Subject: Survey flying wing for our dealers

Hello,

We make survey equipment and sell it through dealers. They want an electric flying-wing survey aircraft with a stabilised day and thermal camera, for power lines, forests and borders. We expect to sell 300 a year. Works cost should stay under €7,000 without the camera module.

Span is 3.2 m and take-off mass 11.5 kg, to suit our launcher and operators' permits. It should fly for 4 hours at an average draw of 260 W, from 29.6 V packs that fit the dealers' chargers. Top speed is 120 km/h, with 4 g in gusts and pull-ups. The camera unit may weigh 1 kg. It must turn without end and look from the horizon to straight down.

The launcher pulls at up to 8 g on two 5 mm cord loops, 661 mm apart. Its carriage also holds two headed studs on the aircraft's back, 9 mm in the shank and 221 mm apart, 185 mm behind the loops.

There is no runway. The aircraft comes down by parachute on rough grass, at 8 m/s or less, and must fly again after a 25 g touchdown with the camera unharmed. Wind must not drag it away afterwards. One action from outside must then make it electrically dead.

Crews travel by estate car, so no piece may be longer than 1.65 m, and the wings must go on without tools. Aircraft stand in full sun: allow for 55 °C throughout after assembly at 20 °C. Dealers should be able to change a wing or the camera unit themselves with hand tools.

Regards,
Product manager

---

**What the brief loads**

Positions are in millimetres: x out from the centre line, y aft, z up from the chord plane. The centre's leading edge is at y = −35.

My mass estimate for this layout is 13.2 kg, not 11.5, so the loads use 13.2.

- Touchdown: 13.2 × 9.81 × 25 = 3.2 kN.
- Parachute at 120 km/h: 680 Pa × 5 m² × 0.8 = 2.7 kN, before any opening peak.
- Launch: 13.2 × 9.81 × 8 = 1.04 kN, or 0.52 kN a hook.
- Sun: ABS grows 0.28 % more than wood over 35 K.

**Balance, landing and skin**

| Choice | Taken | Rejected | Why it loses |
|---|---|---|---|
| Propeller | nose | tail | The 345 g motor would sit 1.08 m further aft and move the balance 0.345 × 1080 / 13.2 = 28 mm, out of an estimated 30 mm margin |
| Packs | slid 83 mm forward to the front spar | left over their hatches | 4.5 × 83 / 13.2 = 28 mm aft, the same loss |
| Landing | on its back | on its belly | The ball reaches 147 mm below the chord plane and the belly only 33 |
| Skin | formed ABS | hand-laid glass sandwich | Lighter, but six large laminates an aircraft is 1,800 a year by hand, which may break the cost aim |
| Shell to wooden frame | 2 mm elastic bead | hard bond | 670 × 0.28 % = 1.9 mm of mismatch would load the joint |

**Carrying 4 g across a removable wing**

A panel has about 0.32 of the wing area, centred some 0.52 m outside the seam. At 4 g the seam sees 13.2 × 9.81 × 4 × 0.32 × 0.52 = 86 N·m.

- The 25/22 mm carbon joiner (614 mm³) works at 140 MPa.
- The 27/25.1 mm centre socket (489 mm³) works at 176 MPa.
- The 20/18 mm main spar (270 mm³) takes about 70 N·m just outside its sleeve, which gives 260 MPa. It is the highest of the three.

A printed tie passes load on to a swept 16 mm tube, and an 8 mm tube runs on toward the tip, to x = 1520. The joiner is bonded in the panel and slides 200 mm into the body. An 8 mm pin sets incidence. Two latch plates with thumb screws keep each panel on.

Panel skins, ribs, stringers and hinge rail are all ABS and grow together, while the ribs beyond the root slide on the two long tubes. The spruce elevon is located by its second hinge. The farthest hinge is 278 mm away along the hinge line and needs 278 × 0.28 % = 0.8 mm; its knuckle has 1 mm each way.

**Coming down on its back**

Inverted, the aircraft rests on the crown near y = 205 and on the two stud heads at y = 383. With the balance at y = 294, the crown takes about half; I use 1.7 kN. Two 6 mm plywood beams back it between deck and shell, at y = 218 and 305, and the front one must bear it alone; its bending strength has yet to be worked out. Each stud stands on an aluminium block between two thinner beams.

The harness has two front legs and an aft riser. Each leg takes about 0.7 kN into an anchor with three M4 bolts through the bay wall. The riser's block is bolted to a plate, which two ribs tie to the joiner socket.

The lid has no hinge pins. Two tongues lie on a sill and a servo arm holds the front edge. When the arm lets go, a sprung pin throws that edge into the airstream, and the lid draws the canopy out. After touchdown a second servo pulls the riser's pin and spills the canopy.

**A steady camera**

The ball hangs on four 3 N/mm gel dampers. With an estimated 0.8 kg on them, √(12,000 / 0.8) / (2π) = 19.5 Hz, well under the propeller's estimated 78 Hz in cruise. Rubber bumpers 2 mm above the mounting plate catch it in a landing. When the parachute opens, at about 21 g, the gel alone would let the ball swing 0.8 × 9.81 × 21 / 12 = 14 mm, if it is as stiff sideways, and a bare hatch edge 2.5 mm from the ball's collar would be struck hard. The edge therefore stands 7.5 mm off, and a soft neoprene ring bonded over it, since glue doesn't hold on silicone, meets the collar after 2.5 mm. At 7.5 mm the gel holds 12 × 7.5 = 90 of the 165 N, so the ring must hold the other 75 N within 5 mm of squeeze; that must be tested. A slip ring allows endless pan. Tilt runs from 10° up to straight down.

**Torque needed and available**

- Propeller: 280 KV gives 0.034 N·m/A, so the 40 A limit gives 1.36 N·m. Cruise at 320 W needs about 320 × 0.8 / (2π × 78) = 0.52, against 1.0 rated.
- Elevon: 680 Pa × 0.026 m² × 0.054 m × 0.3 = 0.29 N·m, against 0.4 rated.
- Pan: reaching 90°/s in 0.1 s needs about 0.025 N·m, against 0.1 rated.
- Tilt: 0.3 kg at 5 mm out of balance needs 0.015 N·m, against 0.05 rated. At 4 g it needs 0.06 for a moment, against a peak of 0.08.
- Lid latch: 30 N on the catch at 0.3 friction is 9 N. The servo's rated 0.35 N·m gives 22 N at its 16 mm arm.
- Canopy release: a 10 m/s wind pulls 245 N, half of it on the riser. The pin rubs in the loop and in its guide: 2 × 0.3 × 122 = 73 N. At its 6 mm arm the servo gives 58 N rated and 180 N at stall, so it works above its rating for a moment.

**Making 300 a year**

| Pieces | Material | Process | What it asks of the shape |
|---|---|---|---|
| Shells, panel skins, hatches | ABS | vacuum forming, routing | open shapes, one thickness |
| Body frame, deck, trays, beams | birch plywood | laser | flat, with tabs and slots |
| Thin panel ribs | ABS | steel-rule die | one 2 mm sheet |
| Stringers, root, nose and tail ribs | ABS | laser | flat |
| Hinge rails; elevons | ABS; spruce | routing | flat faces |
| Fins; cheeks, battery stops | PA6-GF30; ABS | injection moulding | draft; at least 600 of each a year pay for a mould |
| Lid, frames, anchors, latch blocks, ball band | PA12 | powder printing | no tooling |
| Pod, rings, bearing seats | aluminium, one in brass | turning | seat and face in one chucking |
| Fork bridge, propeller hub, blocks | aluminium | milling | few set-ups |
| Fork arms, camera and riser plates | aluminium | laser | flat |

Bought parts include carbon tubes, motors, servos, bearings, packs, parachute, camera and radios.

**Wiring and the isolator**

Two packs feed a power board under the deck. All their current passes a keyed plug in the belly, which lies on top after a landing. Pulling it also switches off the backup battery. Each panel has one plug at the seam. The camera unit has one lead, long enough to unplug with its hatch lowered.

**Order of assembly and service**

Deck, beams, walls, trays and spars are bonded first, and equipment goes in while the frame is open. The parachute bay follows, then the shells close round it. The power board enters through the camera hatch. Panels are built on their tubes and closed by the skins. The parachute is packed last, and the key goes in on the launcher.

**Check against the brief**

The model doesn't have the changes called for here yet: it still has the ABS skins with the plastic bonded to them and the heavier frame, fins, camera cradle and camera hatch, and it lacks the airbag, a correction for roll in the picture and the switches inside the batteries.

- Span 3.2 m: met, at 2 × 1,600 mm.
- Take-off mass 11.5 kg: missed, at an estimated 13.2. Plastic skins are the price of the cost aim. The 2.7 m² of ABS skin weighs about 2.4 kg, and glass sandwich at an estimated 0.5 kg/m² saves only 2.4 − 2.7 × 0.5 = 1.05 kg. To shed 1.7 kg and the airbag's mass as well, the skins and all the plastic bonded to them have to be reworked in glass, the frame and fins lightened too, and the whole weighed and costed; it may then pass €7,000.
- 29.6 V: met, with eight 3.7 V cells in series. That the packs fit the dealers' chargers isn't shown: the buyer must give us the chargers' plug, voltage and current.
- 4 hours at 260 W: 2 × 29.6 × 20 = 1,184 Wh gives 4.6 h at 260 W. At 13.2 kg the draw rises to about 260 × (13.2 / 11.5)^1.5 = 320 W, or 3.7 h. Both are missed on paper until mass comes off.
- 1 kg camera unit: to be tested on the scales. An estimated 0.8 kg hangs on the dampers, and cradle, hatch and rubber ring add about 0.2, which leaves no margin, so the cradle and hatch must be made lighter.
- Endless turn, horizon to straight down: met in movement. Near the horizon each fin hides about 17° of the view aft, and the propeller crosses the view ahead; whether that will do is a question for the buyer.
- Stabilised picture: not shown. Pan and tilt can't take out roll about the line of sight, so the camera must correct that in the picture or the gimbal needs a third axis.
- 120 km/h: to be tested, with trim and stability.
- 4 g: to be tested; the main spar is the most stressed tube, and the printed tie must be calculated before release.
- Launcher spacings and stud size: met, with hooks 661 mm apart, studs 221 mm apart and 383 − 198 = 185 mm behind them, and 9 mm shanks. The 8 g pull is to be tested.
- 8 m/s descent: 7.3 m/s calculated; to be tested. So is the opening shock, which throws both packs against the front spar.
- 25 g touchdown with the camera unharmed: missed on paper, and to be tested. Stopping from the 8 m/s allowed takes 8² / (2 × 25 × 9.81) = 0.13 m at 25 g, and there is no landing pad, so the turf must give most of it, which firm ground won't. An airbag with more stroke than that must open under the back; its size and mass have to be worked out.
- No dragging by wind: the canopy spills; to be tested.
- Dead by one action: missed. Pulling the key cuts all but the leads and board tracks from the packs to the key, and from the backup battery to its switch on the board, which stay live. Each battery needs a switch inside that opens with the key, the backup's on a key contact of its own, or one bad contact would also stop the parachute; this adds contacts to the plugs, and the dealers' chargers must still fit.
- Pieces under 1.65 m: met; a panel with its joiner is 1.47 m along the span and 1.52 m corner to corner.
- Wings without tools: met, with two thumb screws each. Changing both packs, however, means 16 slotted hatch screws.
- 55 °C: growth is provided for; to be tested.
- Dealer service: met. A panel slides off, and the camera unit leaves on eight screws and a plug.
- €7,000: not costed. Formed skins, flat-cut frames and few moulds serve it; the rework for mass and the airbag don't.

design.py (build123d, millimetres) builds the pieces and their assembly, and ends with product, the parts list, where each made piece names the folder of its shop programs. Its other words: bodies: what moves as one, the first standing still; joins: how the copies of a body hold; joints: a tree, each at 0 in the pose drawn; after: joints that move first; holds_by: the pair that keeps a setting, or hand, or load; stops: copies that meet at the end of a range; loops: pins that close a linkage; followers: pushed along until they touch; springs: their two ends; cables: drawn only; order: each copy with the way it comes from, and how far; show: about six seconds of the product at work; comes_out: pulls right out; along: threaded on before the wire is fixed; in_place: wound, tied or threaded where it sits; yearly: how many are made in a year; spec: the ratings, loads, sizes and flows of such a product; turn: leaves its place by turning; drives: what moves each axis; tools: tool points with their payload; balances: it walks, flies, swims or balances; tolerances: datums, sizes and fits that matter, by piece. Part 1 of 5:

FILE: design.py
"""Flying-wing survey aircraft: 3.2 m span, nose propeller, camera ball and parachute.

x runs along the span (+x is the left wing), y aft, z up. The airframe is drawn about its chord plane.
"""
import functools
import math
from bisect import bisect

from build123d import *

# ---------------------------------------------------------------- outer shape
CHORD_Z = 313  # chord plane above the fin tips
HALF_SPAN, SEAM, SEAM_GAP = 1600, 335, 1.5
# Rows along the span: (x, y) of the two edges; (x, height) of the crown above and the belly below the chord plane.
LEADING = [(0, -35), (100, -27), (200, -9), (335, 32), (450, 86), (600, 158), (800, 249), (1000, 337), (1200, 425), (1280, 465),
           (1360, 516), (1440, 580), (1520, 648), (1560, 685), (1582, 715), (1594, 745), (1600, 780)]
TRAILING = [(0, 841), (100, 835), (200, 811), (335, 753), (460, 676), (545, 624), (600, 602), (665, 594), (760, 606), (860, 630),
            (1032, 684), (1270, 770), (1510, 856), (1560, 874), (1582, 881), (1594, 878), (1600, 866)]
CROWN = [(0, 72), (150, 68), (335, 56), (600, 38), (800, 28), (1032, 21.6), (1150, 21), (1270, 19.8), (1350, 18.6), (1430, 16.6),
         (1510, 14), (1560, 10), (1585, 6), (1600, 1.8)]
BELLY = [(0, 33), (150, 31), (335, 24), (600, 15), (1032, 9), (1510, 5.4), (1560, 4.2), (1585, 2.9), (1600, 1.2)]
AIRFOIL = {1: (1.0, 1.0, 0.3), -1: (1.25, 0.55, 1.8)}  # fullness at nose, middle and tail, above (1) and below (-1); the tail is reflexed, which trims the wing
CENTRE_SKIN, PANEL_SKIN = 1.0, 0.8
TAIL_LAND = 0.35  # each skin is thinned by this much at the trailing edge, which gives the bond a land
GLUE, SKIN_JOINT = 0.1, 0.15  # bond lines: in general, and between upper and lower skin
NECK_END, NECK_CROWN, NECK_R, NECK_TAPER, NECK_TAIL, NECK_BLEND = -110, -20, 34, 1350, 110, 22

# ---------------------------------------------------------------- frame
PLY, TAB, SLOT_PLAY, RIM = 3, 20, 0.2, 7
WEB, BEAD, PIP, PIP_GAP = 2, 2, 16, 0.05  # ABS ribs; the bead; the waxed pips that keep it so thick, and on which the shells slide: length, and gap
BEDDED = (PLY, BEAD)  # a frame piece's thickness, and its gap to the shells
SPAR_PIPS, WALL_PIPS, JOINT_PIPS, BEAM_PIPS, TRAY_PIPS = (-270, -160, -60, 60, 160, 270), (160, 278, 350, 445), (100, 200, 305, 400, 490), (-90, -30, 30, 90), (160, 225, 290)
FRONT_SPAR_Y, REAR_SPAR_Y, SPAR_TAB_Z = 60, 528, 8
WALL_X, JOINT_X, NOSE_RIB_X, TAIL_RIB_X = 117.5, SEAM - PLY, 17, 130
DECK_Z, DECK_Y, TRAY_Y = 30, (100, 435), (100, 411)
DECK_TABS, TRAY_TABS, BEAM_TABS = (130, 221, 308, 383), (190, 340), (185, 260)
SHELF_Z, SHELF_TAB_Y = -10, -70
CROWN_BEAM_YS, CROWN_T, CROWN_TAB, STUD_TAB = (218, 305), 6, (47, 18), (43, 10)  # a tab: its middle z, its height
JOINER_Y, JOINER_Z, JOINER_D, JOINER_REACH, SOCKET_D, PANEL_SOCKET = 462, 3.5, 25, 200, 27, 100
INCIDENCE_Y, INCIDENCE_Z, INCIDENCE_D, INCIDENCE_L, INCIDENCE_SLIDE = 118, 8, 8, 30, 2
MAIN_D, MAIN_X, SLEEVE_D, TIE_LENGTH, TIE_WALL, TIE_WEB = 20, (355, 965), 21.9, 50, 1.5, 6
SPAR_ROOT, SPAR_TIP, SPAR_D = Vector(330, 188, 13), Vector(1312, 566, 6), 16
TIP_SPAR_ROOT, TIP_SPAR_END, TIP_SPAR_D, RIB_SLIDE = Vector(1155, 568, 5), Vector(1520, 748, 4), 8, 1.5
STRIP_Z, STRIP_WIDTH = -0.9, 8  # backs the leading-edge joint
STRINGERS = {"A": (1, (427, 140), (1306, 523)), "B": (1, (427, 212), (856, 368)), "C": (1, (427, 286), (1306, 587)), "D": (1, (427, 365), (686, 437)),
             "E": (1, (529, 505), (1031, 556)), "F": (-1, (427, 183), (1166, 482)), "G": (-1, (427, 298), (856, 427))}
BODY_STRINGERS = {where: ((125, y), (328, y)) for where, y in (("front", 262), ("middle", 350), ("rear", 445))}  # under the upper shell, over each battery bay
STRINGER_T, STRINGER_DEEP, STRINGER_LOW, STRINGER_TAPER = 2, {1: 8, -1: 6}, 4.5, (600, 900)
# Panel ribs from the root out: x, and the windows (from y, to y).
PANEL_RIBS = [(SEAM, [(68, 102), (135, 170), (490, 545), (574, 597)]), (430, [(104, 132), (150, 176), (488, 570)]), (532, [(152, 177), (194, 218), (515, 545)]),
              (680, [(222, 243), (258, 278), (344, 366), (384, 426)]), (850, [(296, 316), (332, 348), (484, 530)]),
              (1027, [(372, 394), (409, 420), (499, 548)]), (1160, [(432, 452), (545, 560), (584, 626)]),
              (1300, [(529, 544), (593, 626), (654, 684)]), (1410, [(590, 680)]), (1513, [])]
# Round holes (y, diameter): where the inner ribs pass load from tube to tube, and for the servo's lead.
RIB_HOLES = {0: [(250, 48), (308, 48), (364, 42)], 1: [(262, 30), (332, 36), (405, 30)], 2: [(298, 26), (360, 28), (424, 22), (488, 8)], 3: [(488, 8)]}
WING_PLUG_Y, WING_PLUG_Z, WING_PLUG = 415, 10, (24, 9)

# ---------------------------------------------------------------- belly and top fittings
HATCHES = {"left": (141, 298, 113, 420), "right": (-298, -141, 113, 420), "camera": (-97, 97, 159, 510)}  # x0, x1, y0, y1
HATCH_CORNER, HATCH_EAR, HATCH_GAP, HATCH_HOLE, HATCH_PROUD = (10, 20), 5.5, 0.5, 4.7, 0.3  # 1.5 sheet is 1.4 thick as formed
FRAME_OUT, FRAME_IN, FRAME_T, FRAME_EAR, FRAME_HOLE = 10, 5, 1.5, 7.5, 5
BATTENS, BATTEN_DEPTH = {"inner": ((152, 126), (152, 407)), "outer": ((287, 134), (287, 407)), "cross": ((-84, 440), (84, 440))}, 10
GIRDER_X, GIRDER_Y, GIRDER_LOW, CRADLE_YS, CRADLE_TAB_X = 85, (174, 495), -12, (217, 328), 62
HOOK_Y, HOOK_BOLTS = 198, [(190, -8), (206, -8)]
STUD_X, STUD_Y, STUD_BLOCK, STUD_BLOCK_Z, STUD_BOLT_PITCH, STUD_H, STUD_THREAD_L = 110.5, 383, (14, 26, 23), DECK_Z + PLY, 16, 15, 12
LATCH_YS, LATCH_PLATE, LATCH_PITCH = {"front": 125, "rear": 383}, (31, 72), 21
LATCH_SINKS = {"front": (1.35, 1.2), "rear": (1.15, 1.0)}  # the blocks' faces under the plate, in the centre body and in the panel
ACCESS_PLUGS, BODY_PLUG, ACCESS_D = [(470, 255), (1380, 665)], (202, 428), 18
# The isolator key is in the belly, behind the ball: out of the rain in flight, and on top after a landing.
KEY_AT, KEY_D, KEY_BODY, KEY_DEPTH, KEY_SOCKET = (58, STUD_Y), 20, (8, 17), 9, 14
KEY_CAP, KEY_SEAL, KEY_GROOVE = 6, (16, 2), (16.8, 2.6)  # the cap's height; the O-ring's bore and cord; its groove's root and width
WELL_WALL, WELL_SUMP, WELL_FOOT, WELL_PEGS, WELL_PLAY = 2, 3, (24, 34, 2), 16, 1.5
# Fin rows from the tip up: z, leading edge y, trailing edge y, thickness.
FIN = [(0, 674, 714, 2.0), (6, 656, 724, 2.2), (18, 634, 728, 2.4), (32, 612, 729, 2.6), (48, 592, 730, 2.8), (67, 577, 731, 3.0),
       (90, 566, 732, 3.2), (120, 555, 733, 3.4), (150, 545, 734, 3.6), (182, 535, 734.5, 3.8), (215, 525, 735, 4.0), (248, 515, 736, 4.1), (281, 505, 737, 4.3),
       (314, 495, 738, 4.4)]
FIN_T, FIN_TONGUE, FIN_LAND = 4, (536, 715), 8  # the tongue comes up flush through the upper shell
FIN_BOLTS, FIN_INSERT, FIN_RIB_X = [(560, 2), (610, 0.5), (660, -1)], 5.6, 324
FIN_X = JOINT_X - FIN_T / 2

# ---------------------------------------------------------------- elevons
ELEVON_X, ELEVON_Y, ELEVON_END_GAP = (1030, 1512), (611, 817), 4  # ends of the hinge line
ELEVON_THROW, ELEVON_TAIL, HINGE_GAP, RAIL_WIDTH = 20, 2, 0.6, 18  # trim takes 7 degrees up at 15 m/s, none at 26 and 1.5 down at 33
HINGE_XS, HINGE_WIDTH, LEAF, LEAF_HOLE, LEAF_RISES, KNUCKLE_R, PILOT = (1062, 1222, 1285, 1478), 12, 18, 11, (2, 1.5, 1.2, 2), 1.5, 1.6
HINGE_FLOAT, FIRM_HINGE = 1, 1  # the second hinge locates the elevon; the others' knuckles let the wing grow past it
RAIL_POCKET, RAIL_FLOOR, RAIL_LAND = 13.5, 1.5, 8
RAIL_STEP = (-2, 4, 11)  # from a rib: where its seat on the rail begins, ends, and has run out
SERVO_BALL, ROD_SKEW, ROD_RUN = Vector(1087, 556, -15), 10, 100
HORN_Z = -15  # the rod stands off the skin, so that it clears it at full up-throw
SERVO_CASE, SERVO_AXIS, SERVO_LUGS, LUG_Z, SERVO_ARM, SHORT_ARM = (30, 10, 35), 8, (-26, 12), -24, 16, 6
ARM_Z, ARM_T, BALL_D, BALL_STAND, LINK_REACH = 2, 3, 4.8, 4.5, 16
COVER, COVER_SHIFT, COVER_LAP, FRAME_BOSS = (48, 72), 14, 3, 6
SERVO_WAY_OUT, SERVO_PLUG, SERVO_PLUG_AT = (24.5, 12), (8, 3), (35, -4)  # the servo slides outboard and aft, then drops through its cover's opening

# ---------------------------------------------------------------- propeller drive; stations are measured forward
POD_D, POD_BORE, POD_START, POD_END, CAP_END, POD_SCREW_IN = 55, 51, 110.5, 228, 243, 5.5
RING_START, SPIGOT, SPIGOT_BORE = 92, 11, 45
POD_SEAT, POD_SEAT_L, SPIGOT_PLAY = 51.4, 12, 0.06  # both ends of the drawn tube are bored for the spigots
MOTOR_D, MOTOR_L, MOTOR_FACE, MOTOR_PCD, MOTOR_SHAFT = 42, 62, 240, 30, 6  # four M4 on 30
HUB_START, HUB_T, HUB_ARM, HUB_R, HUB_FLOOR = 255, 12, 14, 25, 2.5
HUB_SLOT, HUB_STOP, HUB_SLOT_WIDTH, HUB_CORNER = 9, 15.5, 8.1, 2.1  # a blade's slot: where it begins, where its floor ends, width, corner radius
HUB_BORE, HUB_PIN_HOLE, PROP_NUT = 8.1, 3.1, 9.2
BLADE_PIN_R, BLADE_PIN_Z, BLADE_ROOT, PROP_ANGLE = 20, 7, 8, 93
BLADE_STOP, BLADE_FOLD, BLADE_SWING = -21, 85, (0, -21, -6)  # the blades hang free on their pins: both ends of their swing, and where each rests
# Blade rows from the pin out: reach, forward set, lead, chord, thickness, pitch angle.
BLADE = [(0, 0, 0, 7.4, 7, 0), (5, 8, 0, 7.2, 7.5, 0), (11, 17, 1, 8, 6.5, 8), (22, 24, 2, 12, 4.6, 22), (38, 27, 3, 19, 3.8, 28), (64, 24, 5, 25, 3.2, 24), (98, 19, 7, 27, 2.7, 19),
         (135, 13, 9, 25, 2.2, 15), (168, 7, 9, 19, 1.6, 13), (190, 3, 9, 11, 1.1, 12), (200, 2, 9, 2.5, 0.6, 12)]

# ---------------------------------------------------------------- camera ball; heights are measured from its centre
BALL_Y, BALL_Z, BALL_R, PAN, TILT = 274, -87, 60, 7, 18
BAND_R, BAND_HALF, BAND_WALL, BAND_SIDE, BAND_GAP = 59.5, 26.5, 1.5, 3, 0.8
COLLAR_R, COLLAR_TOP, WINDOW_Y, BEZEL_D, GLASS_D = 43, 70, 53.5, 50, 44
COLLAR_RING = (2.5, 5, 5, 4)  # soft ring over the edge of the hatch's opening: gap to the collar, reach into the opening, width of its bond, height
FORK_HALF, FORK_T, ARM_R, ARM_HOLE, CUP_PCD = 28, 3, 28, 39, 49
BRIDGE_Z, BRIDGE_T, BRIDGE_W, BRIDGE_WAIST = 61, 8, 50, (32, 30)
FORK_PIN, BRIDGE_BOLT, FORK_BOLT = 7.5, 13, 20.5  # from the middle of an arm's top: its dowels, the cheek's screws, its own screws
FORK_DOWEL, DOWEL_FIT, FORK_THREAD = (2.5, 8), 0.02, 6  # a dowel is that much tight in the bridge and loose in the arm, whose holes are reamed through both
BRIDGE_CHANNEL, BRIDGE_COUNTERBORE, BRIDGE_THREAD, CHEEK_PAD, CHEEK_SLEEVE = (6, 5.5), 2.5, 7, 4, 4.5
GIMBAL_PCD, PAN_BEARING_Z, PAN_MOTOR_Z, PLATE_Z, HOUSING_PCD, PAN_BASE_PCD = 19, 73, 80, 104, 62, 36
TILT_RANGE, TILT_OVERRUN, TILT_LUG, TILT_LUG_R = (-10, 90), 3, (6, 4), 40  # two lugs on the band meet the motor's fork arm that far past the range, and spare the camera's lead
TILT_MOTOR, TILT_BASE_PCD, DAMPER_AT, PLATE_T = (35, 18), 25, 45, 2
DAMPER_D, DAMPER_H, BUMPER, BUMPER_AT = 15, 15, (10, 9), 32  # 0.8 kg on four gel mounts of 3 N/mm swings at 19 Hz, a quarter of the propeller's speed in cruise
PAN_BEARING, TILT_BEARING, SHAFT_PRESS = (37, 25, 7), (21, 12, 5), 0.008  # outside, bore, width; interference of the inner rings
PAN_SPRING, PAN_SPRING_H, PAN_SPRING_BITE = (36.6, 33.4, 0.3), 1.5, 0.2  # wave washer under the pan bearing: outside, bore, sheet; its room; how far it is drawn into the ring
PAN_RING, PAN_BALL = 28.8, 3.5  # the 6805's inner ring, and its balls
CAMERA, CAMERA_BOLTS, BAND_PCD, SLIP_RING_PCD = (42, 64, 44), (40, 28), 92, 18.5
SEAT_PLAY, SEAT_FLOAT, BALANCE_R, ROTOR_BOSS = 0.03, 1, 18, 14.2
FLOOR_Z, GIMBAL_UNIT, GIMBAL_UNIT_Y = BALL_Z + PLATE_Z - DAMPER_H - PLY, (36, 50, 10), 361

# ---------------------------------------------------------------- parachute
LID_HALF, LID_Y, LID_GAP, LID_SWING, LID_DROP = 135, (541, 730), 4.5, 90, 20
LID_RIB, LID_RIB_XS, LID_RIB_YS, LID_BEAM = (2, 7), (0, 45, -45, 90, -90, 126, -126), (615, 671, 727), (560, 3, 16)
TONGUE_X, TONGUE, HEEL_PLAY, BRIDLE_Y, BRIDLE_EYE = 90, (14, 5, 2.5), 0.3, 643, 3.5  # tongue: width, reach over the sill, thickness
CATCH_X, CATCH_Y, CATCH_T, CATCH_RAMP = (-4, 3, 17), (547, 550, 556), 3, 3  # each: edge, where the land ends, other edge
KICKER_Y, KICKER_Z, KICKER_STROKE, KICKER_HEAD, KICKER_GUIDE, KICKER_SPRING = 571, -18, 14, (8, 2), 12, (6, 0.6, 14)  # spring: outside, wire, fitted length
LEG_X, LEG_TAPE = 116, (12, 0.5)  # the harness's two front legs: their line along the belly, and their aramid tape
ANCHOR, ANCHOR_Y, ANCHOR_BOLTS, ANCHOR_SLOT, ANCHOR_SPIGOT = (18, 40, 8), 89, [(82, -14), (101, -14), (101, 20)], (13, 14), (16, 24, 85.5)
ANCHOR_POST = 12  # it reaches up to the third bolt, just under the deck, so that the leg's pull does not bend the wall
PARTITION_Y, BAY_END_TAB, BAY_FRAME, PACK_PLAY = 580, (-1, 8), 16, 0.4
LATCH_SERVO_Z, LATCH_SWING, SERVO_PAD, SPAR_LEADS = -10, 80, 10, [(-104, 14), (45, 14)]
RISER_X, RISER_RIB_X, RISER_TAB_Z, RISER_PLATE, RISER_SPACER = -40, 4, -7, (44, 28), (8, 4.3, 20)
RISER_PLATE_Y = REAR_SPAR_Y - RISER_SPACER[2]
RELEASE_X, RELEASE_Y, RELEASE_Z, RELEASE_TRAVEL, RELEASE_PIN = -62.5, 551, -16, 9, (-64, 30)
RELEASE_BLOCK, RELEASE_FOOT, RELEASE_BOLTS = (44, 30, 27), 5, [(x, z) for z in (6, 24) for x in (-17, 17)]
RELEASE_POST, RELEASE_SLOT, RELEASE_BORE = (24, 12), (5, 13), 4.06
SPOOL_GROOVE, SPOOL_HALF, SPOOL_D, SPOOL_CORE, SPOOL_BORE = BALL_D + 0.1, 4.5, 13, 6, 3.98

# ---------------------------------------------------------------- electrics
# Each pack goes up through its hatch and slides forward to the spar, which puts the centre of gravity 5.3 % of the mean chord ahead of the neutral point.
# Its 21700 cells lie along the span, two end to end, in two nested layers of eight; its protection board stands in the step at their aft end.
PACK, PACK_AT, PACK_SLIDE, STRAP_YS, STRAP, STRAP_SLOT = (144, 184, 42), (219.5, 158), 83, (120, 230), (20, 1.2), 3
SIDE_STOP_Y, STOP_PEGS, STOP_DEPTH, SIDE_PAD, SPAR_PAD, PACK_BLOCK = 184, 44, 11.6, (60, 2, 16), (100, 3, 30), (90, 85, 30)
WALL_SOCKET_X, WALL_SOCKET = 128, (350, 8)  # the mouth in each battery bay: x, and (y, z)
# The board's screws, fuses and power plugs all lie over the camera hatch's opening; its front edge slides into two guides.
BOARD, BOARD_CORNER, BOARD_T, BOARD_Y, BOARD_STAND = (150, 98), 3, 1.6, 168, 5
BOARD_HOLES, GUIDE_X, GUIDE, GUIDE_LAP, GUIDE_PEGS = [(x, -43) for x in (-69, 0, 69)], 66, (16, 10, 9), 4, 10
XT60, XT60_PINS, XT90, XT90_PINS = (14.2, 15.5, 8.2), (16.35, 7.2), (27, 20.9, 10.4), (24.6, 10.9)  # body; pins behind the mouth, and their pitch
# Sockets on the board: middle of the mouth, the way it faces, its pins. Only the two packs' plugs fit each other's socket.
POWER_SOCKETS = {"left pack": (75, -5, 0, XT60_PINS), "right pack": (-75, -5, 180, XT60_PINS), "isolator": (75, -27, 0, XT90_PINS)}
CONTROLLER_SOCKET, CONTROLLER_BODY, CONTROLLER_HOLE = (0, -28), (21, *XT90[1:]), 6  # an upright XT90: it carries the current of both packs, like the isolator's loop
HEADERS = {"autopilot": (-42, 44), "backup": (-8, 44), "key": (3, 44), "servos": (36, 44), "payload": (-56.5, -44.5)}
# Units under the deck and the battery trays, all within reach of a hatch: x, y, and their width, length and height.
UNITS = {"Autopilot": (0, 362, (70, 45, 16)), "Satellite receiver": (0, 410, (50, 50, 14)), "Backup battery": (-94, 265, (34, 60, 14)),
         "Telemetry radio": (270, 381, (40, 60, 12)), "Video transmitter": (-270, 381, (40, 60, 12))}
GIMBAL_SOCKET_AT = (-72, 385)
ESC, ESC_Y, ESC_STRAP_Y, AERIAL = (30, 65, 14), -112.5, -134, 36
PITOT_X, PITOT_Z, PITOT_HOLE, PITOT_WAY, PITOT_PROUD, STATIC_PORT = -308, -6, 4.2, 6, 15, (-220, 490)

LOW = (Align.CENTER, Align.CENTER, Align.MIN)
HIGH = (Align.CENTER, Align.CENTER, Align.MAX)
COARSE = {2: 0.4, 2.5: 0.45, 3: 0.5, 4: 0.7, 8: 1.25}


# ================================================================ the wing's surface
def along(rows, x):
    """The value at span station x, on a smooth curve through the rows."""
    def slope(i):
        if i == 0:
            return 0
        before = rows[i][0] - rows[i - 1][0]
        rate = (rows[i][1] - rows[i - 1][1]) / before
        if i == len(rows) - 1:
            return 1.2 * rate
        after = rows[i + 1][0] - rows[i][0]
        return (rate * after + (rows[i + 1][1] - rows[i][1]) / after * before) / (before + after)

    k = min(bisect([row[0] for row in rows], abs(x)), len(rows) - 1) - 1
    (x0, a), (x1, b) = rows[k], rows[k + 1]
    step, t = x1 - x0, (abs(x) - x0) / (x1 - x0)
    return (1 + 2 * t) * (1 - t) ** 2 * a + t * t * (3 - 2 * t) * b + step * t * (1 - t) * ((1 - t) * slope(k) - t * slope(k + 1))


def spread(a, b, count):
    return [a + (b - a) * k / count for k in range(count + 1)]


def airfoil(s, side):
    nose, middle, tail = AIRFOIL[side]
    return math.sqrt(s) * (1 - s) * (nose * (1 - s) ** 2 + 2 * middle * s * (1 - s) + tail * s * s)


AIRFOIL_PEAK = {side: max((airfoil(s, side), s) for s in spread(0, 1, 200)) for side in AIRFOIL}


def wall_at(x):
    return CENTRE_SKIN if abs(x) < SEAM else PANEL_SKIN


def chord_ends(x, inset=0):
    """Leading and trailing y at x, inside a skin that is inset thick."""
    lean = math.hypot(1, along(LEADING, abs(x) + 0.5) - along(LEADING, abs(x) - 0.5))
    return along(LEADING, x) + inset * lean, along(TRAILING, x)


def rise(x, s, side, wall, inner):
    """z of the skin at the share s of the chord."""
    peak, peak_at = AIRFOIL_PEAK[side]
    share = airfoil(s, side) / peak
    skin = 0 if inner else wall * (share if s < peak_at else 1)
    return side * ((along(CROWN if side > 0 else BELLY, x) - wall) * share - TAIL_LAND * s ** 8 + skin)


def skin_z(x, y, side, inner=False):
    front, back = chord_ends(x, wall_at(x) * inner)
    return rise(x, min(max((y - front) / (back - front), 0), 1), side, wall_at(x), inner)


def seat(x, y, side, lift=0.0):
    """The place on the outer skin over (x, y), with z pointing out of it."""
    across = Vector(1, 0, skin_z(x + 0.5, y, side) - skin_z(x - 0.5, y, side))
    aft = Vector(0, 1, skin_z(x, y + 0.5, side) - skin_z(x, y - 0.5, side))
    return Plane((x, y, skin_z(x, y, side)), across, across.cross(aft) * side).offset(lift).location


def skin_curve(x, side, wall, inner):
    front, back = chord_ends(x, wall * inner)
    steps = spread(0, 1, 18)
    return Edge.make_spline([Vector(x, front + (back - front) * u * u, rise(x, u * u, side, wall, inner)) for u in steps], parameters=steps)


def closed(edges, *corners):
    return Wire([*edges, *(Edge.make_line(a, b) for a, b in zip(corners, corners[1:]))])


def wing_body(stations, side, wall, inner):
    """The solid under one face of the skin, carried on past the chord plane and, inside, past the trailing edge."""
    sections, past = [], -side * (6 if inner else 3)
    for x in stations:
        curve = skin_curve(x, side, wall, inner)
        front, tail = curve @ 0, [curve @ 1, curve @ 1 + (curve % 1) * 10][:1 + inner]
        sections.append(closed([curve], *tail, (x, tail[-1].Y, past), (x, front.Y, past), front))
    return Solid.make_loft(sections)


def layer(x0, x1, y0, y1, low, high):
    """The solid between two surfaces, each given as z(x, y)."""
    sections, steps = [], spread(0, 1, 8)
    for x in spread(x0, x1, 8):
        a, b = (Edge.make_spline([Vector(x, y, z(x, y)) for y in spread(y0, y1, 8)], parameters=steps) for z in (low, high))
        sections.append(Wire([a, Edge.make_line(a @ 1, b @ 1), b, Edge.make_line(b @ 0, a @ 0)]))
    return Solid.make_loft(sections)


def outside(side, by=0.0):
    return lambda x, y: skin_z(x, y, side) + side * by


def inside(side, by=0.0):
    return lambda x, y: skin_z(x, y, side, True) - side * by


def level(z):
    return lambda x, y: z


def first(test, start, step):
    """The first place from start on, in steps, at which test holds."""
    while not test(start):
        start += step
    return start


def mirrored(part):
    with BuildPart() as twin:
        add(part.mirror(Plane.YZ))
    return twin.part


# ================================================================ places
WING = Location((0, 0, CHORD_Z))
NOSE = WING * Plane.XZ.location
PROP = NOSE * Pos(0, 0, HUB_START) * Rot(0, 0, PROP_ANGLE)
BLADE_SEATS = [Rot(0, 0, 120 * k) * Pos(BLADE_PIN_R, 0, BLADE_PIN_Z) for k in range(3)]
BALL = WING * Pos(0, BALL_Y, BALL_Z)
PANNED = BALL * Rot(0, 0, PAN)
TILTED = PANNED * Rot(TILT, 0, 0)
CHEEK = {side: Plane((0, 0, 0), (0, side, 0), (side, 0, 0)).location for side in (1, -1)}  # z out along the tilt axis, y up
WINDOW = Plane.XZ.location
AFT = Plane((0, REAR_SPAR_Y + PLY, 0), (1, 0, 0), (0, 1, 0)).location  # on the rear spar's aft face
BOARD_SEAT = WING * Pos(0, BOARD_Y, DECK_Z - BOARD_STAND) * Rot(180, 0, 0)
PANEL_SWEEP = round(math.degrees(math.atan2(along(LEADING, ELEVON_X[0]) - along(LEADING, SEAM), ELEVON_X[0] - SEAM)))
PANEL_STATIONS = spread(SEAM + SEAM_GAP / 2, 1500, 56)[:-1] + [HALF_SPAN - 100 * u * u for u in spread(1, 0, 15)]


def hinge_y(x):
    return ELEVON_Y[0] + (ELEVON_Y[1] - ELEVON_Y[0]) * (x - ELEVON_X[0]) / (ELEVON_X[1] - ELEVON_X[0])


def through(*points):
    a, b, c = map(Vector, points)
    normal = (b - a).cross(c - a)
    return Plane(a, b - a, normal if normal.Z > 0 else -normal)


ELEVON_MID = sum(ELEVON_X) / 2
ELEVON_TIP = (ELEVON_MID, along(TRAILING, ELEVON_MID))
ELEVON_TOP = through(*((x, hinge_y(x), outside(1, lift)(x, hinge_y(x))) for x, lift in zip(ELEVON_X, (-0.1, 0.2))), (*ELEVON_TIP, ELEVON_TAIL / 2))
ELEVON_UNDER = through(*((x, hinge_y(x), skin_z(x, hinge_y(x), -1)) for x in ELEVON_X), (*ELEVON_TIP, -ELEVON_TAIL / 2))
RAIL_MARKS = [(ELEVON_X[0], ELEVON_Y[0]), (ELEVON_X[1], ELEVON_Y[1]), (ELEVON_MID, hinge_y(ELEVON_MID) - RAIL_WIDTH)]
RAIL_TOP, RAIL_UNDER = (through(*((x, y, inside(side, gap)(x, y)) for (x, y), gap in zip(RAIL_MARKS, gaps))) for side, gaps in ((1, (0.25, 0.25, 0.15)), (-1, (0.25, 0.1, 0.35))))
HINGE_SEATS = [ELEVON_TOP.location * Pos((x - ELEVON_X[0]) / ELEVON_TOP.x_dir.X, 0, 0) for x in HINGE_XS]
FIXED_SEATS = [place * Pos(0, 0, KNUCKLE_R) * Rot(-lift, 0, 0) * Pos(0, 0, -KNUCKLE_R) for place, lift in zip(HINGE_SEATS, LEAF_RISES)]  # these leaves lie on the steeper skin
ROD_WAY = Vector(0, 1, 0).rotate(Axis.Z, ROD_SKEW)
SERVO_WAY = Vector(1, 0, 0).rotate(Axis.Z, ROD_SKEW)
BALL_SEAT = Pos(0, -SERVO_ARM, ARM_Z + ARM_T + BALL_STAND)  # the ball stud on a servo's arm
SERVO_ORIGIN = SERVO_BALL + Vector(0, 0, SERVO_ARM) - SERVO_WAY * BALL_SEAT.position.Z
SERVO = Plane(SERVO_ORIGIN, ROD_WAY, SERVO_WAY).location
HORN_BALL = SERVO_BALL + ROD_WAY * ROD_RUN + Vector(0, 0, HORN_Z - SERVO_BALL.Z)
HORN = Plane(HORN_BALL - SERVO_WAY * BALL_STAND, ROD_WAY, SERVO_WAY).location
ROD_LENGTH = round((HORN_BALL - SERVO_BALL).length) - LINK_REACH
HORN_SCREWS = [(HORN * Pos(run, 0, -2.5)).position for run in (-5, 5)]
FRAME_SCREWS = [(SERVO * Pos(run, 0, LUG_Z)).position for run in SERVO_LUGS]
SPAR_WAY = (SPAR_TIP - SPAR_ROOT).normalized()
SPAR_SEAT = Plane(SPAR_ROOT, SPAR_WAY.cross(Vector(1, 0, 0)), SPAR_WAY).location
TIP_SPAR_WAY = (TIP_SPAR_END - TIP_SPAR_ROOT).normalized()
RELEASE_ANGLE = math.degrees(math.asin(RELEASE_TRAVEL / 2 / SHORT_ARM))
RELEASE_BALL = Pos(0, -SHORT_ARM, BALL_SEAT.position.Z)
SPOOL_X, SPOOL_REACH = RELEASE_X + RELEASE_TRAVEL / 2, 5.7
LATCH_SERVO = Pos(0, REAR_SPAR_Y + PLY + SERVO_CASE[1] / 2, LATCH_SERVO_Z) * Rot(0, 180, 0)
RELEASE_SERVO = Pos(RELEASE_X, LATCH_SERVO.position.Y + SERVO_PAD, RELEASE_Z + SPOOL_REACH + BALL_SEAT.position.Z) * Rot(180, 0, 0)
SPAR_LUGS = [(servo * Pos(run, 0, LUG_Z)).position for servo in (LATCH_SERVO, RELEASE_SERVO) for run in SERVO_LUGS]
RELEASE_BLOCK_Z = RELEASE_Z - RELEASE_POST[1] / 2
RELEASE_GUIDE = Pos(0, -RELEASE_POST[1] / 2, RELEASE_Y - REAR_SPAR_Y - PLY) * Rot(0, 90, 0)
SILL_Y, ANCHOR_X = LID_Y[1] + LID_GAP, WALL_X - ANCHOR[0] / 2
FRAME_TOP, KEY_Z = GLUE + FRAME_T, round(skin_z(*KEY_AT, -1) - HATCH_PROUD, 1)
KEY_SEAT = Pos(*KEY_AT, KEY_Z) * Rot(180, 0, 0)
STUD_BEAM_YS = (STUD_Y - STUD_BLOCK[1] / 2 - GLUE - PLY, STUD_Y + STUD_BLOCK[1] / 2 + GLUE)


def ring(diameter, count, start=0):
    return [Rot(0, 0, start + 360 * k / count) * Pos(diameter / 2, 0, 0) for k in range(count)]


def spanwise(x, y, z):
    return Pos(x, y, z) * Plane.YZ.location


def grid(width, length):
    return [Pos(i * width / 2, j * length / 2, 0) for i in (1, -1) for j in (1, -1)]


def radial(z):
    """Three screw seats round the pod, one on top."""
    return [Rot(0, 0, 120 * k) * Pos(0, POD_D / 2, z) * Rot(-90, 0, 0) for k in range(3)]


def twin(place, side, flip="x"):
    """The same place on the wing of that side, for a piece that is symmetric across its own x (or y)."""
    if side > 0:
        return place
    plane, other = Plane(place), lambda v: Vector(-v.X, v.Y, v.Z)
    return Plane(other(plane.origin), other(plane.x_dir) * (-1 if flip == "x" else 1), other(plane.z_dir)).location


def hatch_screws(name):
    x0, x1, y0, y1 = HATCHES[name]
    dx, dy = HATCH_CORNER
    return [(x0 + dx, y0), (x1 - dx, y0), (x1, y0 + dy), (x1, y1 - dy), (x1 - dx, y1), (x0 + dx, y1), (x0, y1 - dy), (x0, y0 + dy)]


def latch_seat(where):
    return seat(SEAM + 1, LATCH_YS[where], 1, 0.15) * Pos(-1, 0, 0)


def latch_screws(where):
    return [latch_seat(where) * Pos(k * LATCH_PITCH / 2, 0, 0) for k in (-1, 1)]


def latch_faces(where):
    return [place * Pos(0, 0, -sink) for place, sink in zip(latch_screws(where), LATCH_SINKS[where])]


# ================================================================ skins
def neck_radius(y):
    return NECK_R - (y - NECK_CROWN) ** 2 / NECK_TAPER


def centre_body(side, inner):
    """The centre body with the neck blended in: its outside, or the room inside a shell."""
    edge, inset, end = (SEAM + 10, CENTRE_SKIN, NECK_END - 5) if inner else (SEAM - SEAM_GAP / 2, 0, NECK_END)
    with BuildPart() as body:
        add(wing_body(spread(-edge, edge, 36 if inner else 34), side, CENTRE_SKIN, inner))
        with BuildSketch(Plane((0, 0, 0), (0, 0, -side), (side, 0, 0))):
            with BuildLine():
                flank = Spline(*[(neck_radius(y) - inset, y) for y in spread(end, NECK_TAIL, 8)])
                Polyline(flank @ 1, (0, NECK_TAIL), (0, end), flank @ 0)
            make_face()
        revolve(axis=Axis.Y)
        fillet(body.edges(Select.NEW).filter_by(lambda edge: side * (edge @ 0.5).Z > NECK_R / 2), NECK_BLEND + inset)
    return body.part


def centre_shell(side):
    with BuildPart() as shell:
        add(centre_body(side, False))
        add(centre_body(side, True), mode=Mode.SUBTRACT)
        split(bisect_by=Plane.XY.offset(side * SKIN_JOINT / 2), keep=Keep.TOP if side > 0 else Keep.BOTTOM)
    return shell.part


def hatch_outline(name, grow=0.0, ears=True):
    with BuildSketch() as outline:
        Polygon(*hatch_screws(name), align=None)
        if grow:
            offset(amount=grow)
        if ears:
            with Locations(*hatch_screws(name)):
                Circle(HATCH_EAR + grow)
    return outline.sketch


def lid_outline(grow=0.0, aft=0.0):
    front, back = LID_Y[0] - grow, LID_Y[1] + aft
    with BuildSketch() as outline:
        with Locations((0, (front + back) / 2)):
            RectangleRounded(2 * (LID_HALF + grow), back - front, max(4 + grow, 2))
    return outline.sketch


def trailing_edge(start, end):
    return [(x, along(TRAILING, x)) for x in spread(start, end, round(2 * (end - start)))]


def fin_slots():
    with BuildSketch() as slots:
        with Locations(*[(side * (SEAM + 1.5), sum(FIN_TONGUE) / 2) for side in (1, -1)]):
            RectangleRounded(20, FIN_TONGUE[1] - FIN_TONGUE[0] + 4, 2.5)
    return slots.sketch


def upper_shell_openings():
    with BuildSketch() as openings:
        add(fin_slots())
        for side in (1, -1):
            with Locations((side * BODY_PLUG[0], BODY_PLUG[1])):
                Circle(ACCESS_D / 2)
            with Locations((side * STUD_X, STUD_Y)):
                Circle(5)
            for where in LATCH_YS:
                at = latch_screws(where)[0].position
                with Locations((side * at.X, at.Y)):
                    Circle(3)
    return openings.sketch


def lower_shell_openings():
    with BuildSketch() as openings:
        for name in HATCHES:
            add(hatch_outline(name, HATCH_GAP))
        add(lid_outline(HATCH_GAP, LID_GAP))
        add(fin_slots())
        for side in (1, -1):
            with Locations((side * (SEAM + 2.5), HOOK_Y)):
                RectangleRounded(20, 30, 2.5)
            with Locations((side * ANCHOR_X, ANCHOR_SPIGOT[2])):  # the harness leg's anchor lies flush in here
                RectangleRounded(ANCHOR_SPIGOT[0] + 1.2, ANCHOR_SPIGOT[1] + 2, 2.8)
        with Locations(STATIC_PORT):
            Circle(2)
    return openings.sketch


def make_upper_shell():
    with BuildPart() as shell:
        add(centre_shell(1))
        extrude(upper_shell_openings(), 80, dir=(0, 0, 1), mode=Mode.SUBTRACT)
    return shell.part


def make_lower_shell():
    with BuildPart() as shell:
        add(centre_shell(-1))
        extrude(lower_shell_openings(), 40, dir=(0, 0, -1), mode=Mode.SUBTRACT)
        with BuildSketch(Plane.XZ):  # airspeed port
            with Locations((PITOT_X, PITOT_Z)):
                Circle(PITOT_WAY / 2)
        extrude(amount=-FRONT_SPAR_Y, mode=Mode.SUBTRACT)
    return shell.part


def cover_outline(grow=0.0):
    centre = SERVO_BALL + ROD_WAY * COVER_SHIFT
    with BuildSketch() as outline:
        with Locations((centre.X, centre.Y)):
            RectangleRounded(COVER[0] + 2 * grow, COVER[1] + 2 * grow, 2.5, rotation=ROD_SKEW)
    return outline.sketch


def skin_openings(side):
    (x0, x1), ahead = ELEVON_X, 1.0 if side > 0 else 2.2
    with BuildSketch() as openings:
        Polygon((x0, hinge_y(x0) - ahead), (x1, hinge_y(x1) - ahead), (x1, hinge_y(x1) + 55), (x0, hinge_y(x0) + 85), align=None)
        fillet(openings.vertices(), 2.2)
        if side < 0:
            add(cover_outline(-COVER_LAP))
        else:
            with Locations(*[(at.X, at.Y) for at in ((place * Pos(0, -LEAF_HOLE, 0)).position for place in FIXED_SEATS)]):
                Circle(1.5)
            with Locations(*[(at.X, at.Y) for at in FRAME_SCREWS]):
                Circle(FRAME_BOSS / 2 + 0.25)
            with Locations(*[(at.X, at.Y) for at in (latch_screws(where)[1].position for where in LATCH_YS)]):
                Circle(2)
            with Locations(*ACCESS_PLUGS):
                Circle(ACCESS_D / 2)
    return openings.sketch


def panel_plug(side):
    """The room inside a panel's skin, carried on past its root and its tip."""
    with BuildPart() as plug:
        add(wing_body([2 * PANEL_STATIONS[0] - PANEL_STATIONS[1], *PANEL_STATIONS], side, PANEL_SKIN, True))
        extrude(plug.faces().filter_by(Plane.YZ).sort_by(Axis.X)[-1], 5)
    return plug.part


@functools.cache
def panel_skin(side):
    sections = []
    for x in PANEL_STATIONS:
        outer, inner = (skin_curve(x, side, PANEL_SKIN, face) for face in (False, True))
        sections.append(Wire([outer, inner, *(Edge.make_line(inner @ end, outer @ end) for end in (0, 1))]))
    with BuildPart() as skin:
        add(Solid.make_loft(sections))
        split(bisect_by=Plane.XY.offset(side * SKIN_JOINT / 2), keep=Keep.TOP if side > 0 else Keep.BOTTOM)
        extrude(skin_openings(side), 70, dir=(0, 0, 1), both=True, mode=Mode.SUBTRACT)
    return skin.part


def make_left_upper_skin():
    return panel_skin(1)


def make_left_lower_skin():
    return panel_skin(-1)


def make_right_upper_skin():
    return mirrored(panel_skin(1))


def make_right_lower_skin():
    return mirrored(panel_skin(-1))


# ================================================================ frame and ribs
def rib_z(x, y, side, thick=WEB, gap=GLUE):
    """How far a rib that stands from x to x + thick may reach toward that skin."""
    reach = min(abs(skin_z(at, y, side, True)) for at in (x + 0.01, x + thick - 0.01))
    slope = skin_z(x, y + 0.5, side, True) - skin_z(x, y - 0.5, side, True)
    return side * (reach - GLUE * math.hypot(1, 4 * slope) - (gap - GLUE) * math.hypot(1, slope))


def spar_z(x, y, side, thick=WEB, gap=GLUE):
    return side * (min(abs(skin_z(x, at, side, True)) for at in (y, y + thick)) - gap)


def bedded(outline, stations):
    """A frame piece's outline(gap), which leaves room for the elastic bead but for a pip at each station."""
    with BuildSketch() as pips:
        with Locations(*[(at, 0) for at in stations]):
            Rectangle(PIP, 200)
        add(outline(PIP_GAP), mode=Mode.INTERSECT)
    with BuildSketch() as both:
        add(outline(BEAD))
        add(pips.sketch)
    return both.sketch


def strip_y(x):
    """The front edge of the strip that lies in the nose."""
    front, back = chord_ends(x, wall_at(x))
    need = ((STRIP_Z + PLY + GLUE, 1), (GLUE - STRIP_Z, -1))
    return first(lambda y: all(abs(skin_z(x, y, side, True)) > room for room, side in need), front, 0.02) + GLUE


def rib_outline(x, front=None, back=None, thick=WEB, gap=GLUE):
    """A rib's outline in (y, z). Without front it is notched for the nose strip; without back it runs out at the tail."""
    notched, reach = front is None, lambda y, side: rib_z(x, y, side, thick, gap)
    front = strip_y(x + thick) + 4 if notched else front
    back = back or first(lambda y: reach(y, 1) - reach(y, -1) > 3.5, round(chord_ends(x)[1]) - 3, -1)
    with BuildSketch() as outline:
        with BuildLine():
            top, under = (Spline(*[(y, reach(y, side)) for y in (front + (back - front) * u ** 1.7 for u in spread(0, 1, 16))]) for side in (1, -1))
            Line(top @ 0, under @ 0)
            Line(top @ 1, under @ 1)
        make_face()
        if notched:
            with Locations((strip_y(x + thick) + STRIP_WIDTH + 2 * GLUE, STRIP_Z + PLY / 2)):
                Rectangle(STRIP_WIDTH, PLY + SLOT_PLAY, align=(Align.MAX, Align.CENTER), mode=Mode.SUBTRACT)
    return outline.sketch


def window(start, end, low, high):
    """A lightening hole with round corners, between the curves low and high."""
    with BuildSketch() as hole:
        Polygon((start, low(start)), (end, low(end)), (end, high(end)), (start, high(start)), align=None)
        fillet(hole.vertices(), min(6, int(0.4 * min(end - start, *(high(at) - low(at) for at in (start, end))))))
    return hole.sketch


def rib_window(x, start, end, rim=RIM, ceiling=99):
    return window(start, end, lambda y: rib_z(x, y, -1) + rim, lambda y: min(rib_z(x, y, 1) - rim, ceiling))


def cross_section(y, half, thick=WEB, gap=GLUE, lift=0):
    """The outline of a wall across the body, from shell to shell, or lifted off the belly."""
    with BuildSketch() as outline:
        with BuildLine():
            top, under = (Spline(*[(x, spar_z(x, y, side, thick, gap) + up) for x in spread(-half, half, 20)]) for side, up in ((1, 0), (-1, lift)))
            Line(top @ 0, under @ 0)
            Line(top @ 1, under @ 1)
        make_face()
    return outline.sketch


def spar_outline(y):
    with BuildSketch() as outline:
        add(bedded(lambda gap: cross_section(y, JOINT_X, PLY, gap), SPAR_PIPS))
        with Locations((JOINT_X, SPAR_TAB_Z), (-JOINT_X, SPAR_TAB_Z)):
            Rectangle(2 * PLY, TAB)
        with Locations(*[(side * (WALL_X + PLY / 2), SPAR_TAB_Z) for side in (1, -1)]):
            Rectangle(PLY + SLOT_PLAY, TAB + SLOT_PLAY, mode=Mode.SUBTRACT)
    return outline.sketch

def spar_window(y, start, end):
    return window(start, end, lambda x: spar_z(x, y, -1, *BEDDED) + 11, lambda x: spar_z(x, y, 1, *BEDDED) - 11)


def make_front_spar():
    with BuildPart() as spar:
        with BuildSketch():
            add(spar_outline(FRONT_SPAR_Y))
            for start, end in [(-104, -26), (26, 104)]:
                add(spar_window(FRONT_SPAR_Y, start, end), mode=Mode.SUBTRACT)
            with Locations(*[(side * (NOSE_RIB_X + WEB / 2), SPAR_TAB_Z) for side in (1, -1)]):
                Rectangle(WEB + SLOT_PLAY, TAB + SLOT_PLAY, mode=Mode.SUBTRACT)
            with Locations((0, 12)):  # cooling air and the controller's leads
                RectangleRounded(24, 44, 6, mode=Mode.SUBTRACT)
            with Locations((PITOT_X, PITOT_Z)):
                Circle(PITOT_HOLE / 2, mode=Mode.SUBTRACT)
        extrude(amount=PLY)
    return spar.part


def make_rear_spar():
    with BuildPart() as spar:
        with BuildSketch():
            add(spar_outline(REAR_SPAR_Y))
            for start, end in [(-305, -165), (165, 305)]:
                add(spar_window(REAR_SPAR_Y, start, end), mode=Mode.SUBTRACT)
            with Locations(*[(side * (TAIL_RIB_X + WEB / 2), SPAR_TAB_Z) for side in (1, -1)]):
                Rectangle(WEB + SLOT_PLAY, TAB + SLOT_PLAY, mode=Mode.SUBTRACT)
            with Locations(*[(RISER_X + side * (RISER_RIB_X + PLY / 2), RISER_TAB_Z) for side in (1, -1)]):
                Rectangle(PLY + SLOT_PLAY, TAB + SLOT_PLAY, mode=Mode.SUBTRACT)
            for spots, d in [([(at.X, at.Z) for at in SPAR_LUGS], 2.9), ([(RISER_X + x, RELEASE_BLOCK_Z + z) for x, z in RELEASE_BOLTS], RISER_SPACER[0] + SLOT_PLAY), (SPAR_LEADS, 12)]:
                with Locations(*spots):
                    Circle(d / 2, mode=Mode.SUBTRACT)
        extrude(amount=PLY)
    return spar.part


def make_bay_wall():
    with BuildPart() as wall:
        with BuildSketch():
            add(bedded(lambda gap: rib_outline(WALL_X, FRONT_SPAR_Y + PLY, REAR_SPAR_Y, PLY, gap), WALL_PIPS))
            with Locations((FRONT_SPAR_Y + PLY, SPAR_TAB_Z), (REAR_SPAR_Y, SPAR_TAB_Z)):
                Rectangle(2 * PLY, TAB)
            for start, end in [(116, 154), (168, 208), (234, 270), (285, 330), (370, 436)]:
                add(rib_window(WALL_X, start, end, 10 + BEAD, DECK_Z - RIM), mode=Mode.SUBTRACT)
            with Locations(WALL_SOCKET):
                Rectangle(XT60[1] + SLOT_PLAY, XT60[2] + SLOT_PLAY, mode=Mode.SUBTRACT)
            with Locations(*ANCHOR_BOLTS):
                Circle(2.1, mode=Mode.SUBTRACT)
            for ys, thick, (z, height) in ((CROWN_BEAM_YS, CROWN_T, CROWN_TAB), (STUD_BEAM_YS, PLY, STUD_TAB)):
                with Locations(*[(y + thick / 2, z) for y in ys]):
                    Rectangle(thick + SLOT_PLAY, height + SLOT_PLAY, mode=Mode.SUBTRACT)
            with Locations(*[(y, DECK_Z + PLY / 2) for y in DECK_TABS + TRAY_TABS]):
                Rectangle(TAB + SLOT_PLAY, PLY + SLOT_PLAY, mode=Mode.SUBTRACT)
            with Locations((JOINER_Y, JOINER_Z)):
                Circle(SOCKET_D / 2 + GLUE, mode=Mode.SUBTRACT)
            with Locations(*[(STUD_Y + k * STUD_BOLT_PITCH / 2, STUD_BLOCK_Z + STUD_BLOCK[2] / 2) for k in (1, -1)]):
                Circle(2.25, mode=Mode.SUBTRACT)
        extrude(amount=PLY)
    return wall.part


def make_joint_rib():
    with BuildPart() as rib:
        with BuildSketch():
            add(bedded(lambda gap: rib_outline(JOINT_X, math.ceil(strip_y(SEAM) + STRIP_WIDTH + BEAD), None, PLY, gap), JOINT_PIPS))
            for start, end in [(138, 176), (222, 298), (314, 390)]:
                add(rib_window(JOINT_X, start, end, 9 + BEAD, DECK_Z - RIM), mode=Mode.SUBTRACT)
            with Locations((INCIDENCE_Y, INCIDENCE_Z)):  # the pin slides along the chord as the panel grows
                SlotCenterToCenter(INCIDENCE_SLIDE, INCIDENCE_D + 0.3, mode=Mode.SUBTRACT)
            with Locations(*[(y + PLY / 2, SPAR_TAB_Z) for y in (FRONT_SPAR_Y, REAR_SPAR_Y)]):
                Rectangle(PLY + SLOT_PLAY, TAB + SLOT_PLAY, mode=Mode.SUBTRACT)
            with Locations(*[(y, DECK_Z + PLY / 2) for y in TRAY_TABS]):
                Rectangle(TAB + SLOT_PLAY, PLY + SLOT_PLAY, mode=Mode.SUBTRACT)
            with Locations((WING_PLUG_Y, WING_PLUG_Z)):
                Rectangle(WING_PLUG[0] + SLOT_PLAY, WING_PLUG[1] + SLOT_PLAY, mode=Mode.SUBTRACT)
            for spots, d in [([(JOINER_Y, JOINER_Z)], SOCKET_D + 2 * GLUE), (HOOK_BOLTS, 3.4), (FIN_BOLTS, 4.5)]:
                with Locations(*spots):
                    Circle(d / 2, mode=Mode.SUBTRACT)
        extrude(amount=PLY)
    return rib.part


def make_nose_rib():
    """It belongs to the shells: its tab slides in the front spar."""
    half = lambda r: math.sqrt(r * r - (NOSE_RIB_X + WEB) ** 2) - GLUE
    with BuildPart() as rib:
        with BuildSketch():
            add(rib_outline(NOSE_RIB_X, chord_ends(0)[0] + 12, FRONT_SPAR_Y - BEAD))
            with BuildLine():
                top, under = (Spline(*[(y, side * half(neck_radius(y) - CENTRE_SKIN)) for y in spread(-RING_START, 50, 6)]) for side in (1, -1))
                Line(top @ 0, under @ 0)
                Line(top @ 1, under @ 1)
            make_face()
            with Locations((-RING_START, 0)):  # tongue in the neck ring
                Rectangle(20, 2 * half(POD_BORE / 2))
            with Locations((FRONT_SPAR_Y, SPAR_TAB_Z)):
                Rectangle(2 * (PLY + BEAD), TAB)
            with Locations((SHELF_TAB_Y, SHELF_Z + PLY / 2)):
                Rectangle(TAB + SLOT_PLAY, PLY + SLOT_PLAY, mode=Mode.SUBTRACT)
            add(rib_window(NOSE_RIB_X, 20, 46, 11), mode=Mode.SUBTRACT)
        extrude(amount=WEB)
    return rib.part


def make_controller_shelf():
    """It reaches out of the neck, so the motor controller lies in the open when the pod is off."""
    with BuildPart() as shelf:
        with BuildSketch():
            with Locations((0, ESC_Y)):
                RectangleRounded(ESC[0], ESC[1] + 1, 2)
            with Locations((0, SHELF_TAB_Y)):
                Rectangle(2 * NOSE_RIB_X, 3 * TAB)
                Rectangle(2 * (NOSE_RIB_X + WEB), TAB)
        extrude(amount=PLY)
    return shelf.part


RISER_PLATE_Z = RELEASE_BLOCK_Z + RELEASE_BLOCK[1] / 2


def make_riser_rib():
    """It ties the parachute's release block to the joiner socket."""
    r = SOCKET_D / 2 + RIM + 1
    with BuildPart() as rib:
        with BuildSketch():
            Polygon((JOINER_Y, JOINER_Z - r), (RISER_PLATE_Y - 20, -25), (REAR_SPAR_Y, -25), (REAR_SPAR_Y, 18), (JOINER_Y, JOINER_Z + r), align=None)
            with Locations((REAR_SPAR_Y, RISER_TAB_Z)):
                Rectangle(2 * PLY, TAB)
            with Locations((JOINER_Y, JOINER_Z)):
                RectangleRounded(2 * r, 2 * r, 12)
                Circle(SOCKET_D / 2 + GLUE, mode=Mode.SUBTRACT)
            with Locations((RISER_PLATE_Y + PLY, RISER_PLATE_Z)):
                Rectangle(PLY + SLOT_PLAY, RISER_PLATE[1] + SLOT_PLAY, align=(Align.MAX, Align.CENTER), mode=Mode.SUBTRACT)
        extrude(amount=PLY)
    return rib.part


def make_riser_plate():
    """It lies across both riser ribs; the release block's four bolts draw it against their spacers."""
    with BuildPart() as plate:
        with BuildSketch():
            RectangleRounded(*RISER_PLATE, 3)
            with Locations(*[(x, z - RELEASE_BLOCK[1] / 2) for x, z in RELEASE_BOLTS]):
                Circle(2.25, mode=Mode.SUBTRACT)
        extrude(amount=PLY)
    return plate.part


def make_fin_rib():
    """It carries the edges of both shells beside the fin's tongue."""
    with BuildPart() as rib:
        with BuildSketch():
            add(rib_outline(FIN_RIB_X, REAR_SPAR_Y + PLY + BEAD))
            add(rib_window(FIN_RIB_X, 545, 630), mode=Mode.SUBTRACT)
        extrude(amount=WEB)
    return rib.part


def make_tail_rib():
    """A side of the parachute's bay; it stands on the lid's frame, flush with the opening, and its tab slides in the rear spar."""
    with BuildPart() as rib:
        with BuildSketch():
            add(rib_outline(TAIL_RIB_X, REAR_SPAR_Y + PLY + BEAD))
            with BuildLine():
                sill = Spline(*[(y, rib_z(TAIL_RIB_X, y, -1) + FRAME_TOP) for y in spread(REAR_SPAR_Y, SILL_Y + BAY_FRAME + 0.5, 8)])
                Polyline(sill @ 1, ((sill @ 1).X, -40), (REAR_SPAR_Y, -40), sill @ 0)
            make_face(mode=Mode.SUBTRACT)
            with Locations((REAR_SPAR_Y + PLY, SPAR_TAB_Z)):
                Rectangle(2 * (PLY + BEAD), TAB)
            for y, (z, height) in ((PARTITION_Y, (SPAR_TAB_Z, TAB)), (SILL_Y, BAY_END_TAB)):
                with Locations((y + WEB / 2, z)):
                    Rectangle(WEB + SLOT_PLAY, height + SLOT_PLAY, mode=Mode.SUBTRACT)
        extrude(amount=WEB)
    return rib.part


def bay_bulkhead(y, lift, z, height):
    """The outline of a wall between the tail ribs, lifted off the belly, with a tab of that height at z."""
    with BuildSketch() as outline:
        add(cross_section(y, TAIL_RIB_X, lift=lift))
        with Locations((TAIL_RIB_X, z), (-TAIL_RIB_X, z)):
            Rectangle(2 * WEB, height)
    return outline.sketch


def make_bay_partition():
    with BuildPart() as wall:
        with BuildSketch():
            add(bay_bulkhead(PARTITION_Y, LID_RIB[1] + 0.5, SPAR_TAB_Z, TAB))
            with Locations((RISER_X, RELEASE_Z)):  # the riser passes under it
                RectangleRounded(36, 30, 8, mode=Mode.SUBTRACT)
        extrude(amount=WEB)
    return wall.part


def make_bay_end():
    with BuildPart() as wall:
        with BuildSketch():
            add(bay_bulkhead(SILL_Y, FRAME_TOP, *BAY_END_TAB))
            with Locations(*[(side * TONGUE_X, spar_z(TONGUE_X, SILL_Y, -1)) for side in (1, -1)]):  # room for the lid's tongues to swing up
                RectangleRounded(TONGUE[0] + 4, 18, 2, mode=Mode.SUBTRACT)
        extrude(amount=WEB)
    return wall.part


def arch(y, start, end, thick, gap):
    """The outline of a beam between the deck, or a tray, and the upper shell."""
    with BuildSketch() as outline:
        with BuildLine():
            top = Spline(*[(x, spar_z(x, y, 1, thick, gap)) for x in spread(start, end, 8)])
            Polyline(top @ 1, (end, DECK_Z + PLY), (start, DECK_Z + PLY), top @ 0)
        make_face()
    return outline.sketch


def deck_beam(y, thick, tab):
    """It stands on the deck from wall to wall, and carries the aircraft when it lands on its back."""
    with BuildPart() as beam:
        with BuildSketch():
            add(bedded(lambda gap: arch(y, -WALL_X, WALL_X, thick, gap), BEAM_PIPS))
            with Locations((WALL_X, tab[0]), (-WALL_X, tab[0])):
                Rectangle(2 * PLY, tab[1])
        extrude(amount=thick)
    return beam.part


def make_front_crown_beam():
    return deck_beam(CROWN_BEAM_YS[0], CROWN_T, CROWN_TAB)


def make_rear_crown_beam():
    return deck_beam(CROWN_BEAM_YS[1], CROWN_T, CROWN_TAB)


def make_front_stud_beam():
    return deck_beam(STUD_BEAM_YS[0], PLY, STUD_TAB)


def make_rear_stud_beam():
    return deck_beam(STUD_BEAM_YS[1], PLY, STUD_TAB)


GUIDE_SEATS = [Pos(side * GUIDE_X, BOARD_Y - BOARD[1] / 2 + GUIDE_LAP - GUIDE[1] / 2, DECK_Z) for side in (1, -1)]


def make_deck():
    with BuildPart() as deck:
        with BuildSketch():
            with Locations((0, sum(DECK_Y) / 2)):
                Rectangle(2 * WALL_X, DECK_Y[1] - DECK_Y[0])
            with Locations(*[(0, y) for y in DECK_TABS]):
                Rectangle(2 * (WALL_X + PLY), TAB)
            for x, y, width, length in [(0, 162, 190, 60), (0, BALL_Y, 130, 44), (88, 265, 26, 44), (76, 343, 56, 28), (-76, 343, 56, 28)]:
                with Locations((x, y)):
                    RectangleRounded(width, length, 6, mode=Mode.SUBTRACT)
            x, y, (width, *_) = UNITS["Backup battery"]
            with Locations(*[(x + k * (width + STRAP_SLOT) / 2, y) for k in (1, -1)]):
                Rectangle(STRAP_SLOT, STRAP[0] + 0.1, mode=Mode.SUBTRACT)
            pegs = [place * Pos(k * pitch / 2, 0) for place, pitch in [(Pos(KEY_AT), WELL_PEGS), *((at, GUIDE_PEGS) for at in GUIDE_SEATS)] for k in (1, -1)]
            for spots, d in [([Pos(x, BOARD_Y - y) for x, y in BOARD_HOLES], 3.4), (pegs, 3), (DAMPERS, 8)]:  # the last clear the dampers' studs
                with Locations(*[(at.position.X, at.position.Y) for at in spots]):
                    Circle(d / 2, mode=Mode.SUBTRACT)
        extrude(amount=PLY)
    return deck.part


STRAP_HALF = PACK[0] / 2 + STRAP[1] / 2
PACK_END = PACK_AT[1] + PACK[1] / 2
# A stop on each side of the pack and one behind its block; y points away from the pack.
STOP_SEATS = [*(Pos(PACK_AT[0], SIDE_STOP_Y) * Rot(0, 0, angle) * Pos(0, PACK[0] / 2 + SIDE_PAD[1] + STOP_DEPTH / 2) for angle in (90, -90)), Pos(PACK_AT[0], PACK_END + PACK_BLOCK[1] + STOP_DEPTH / 2)]
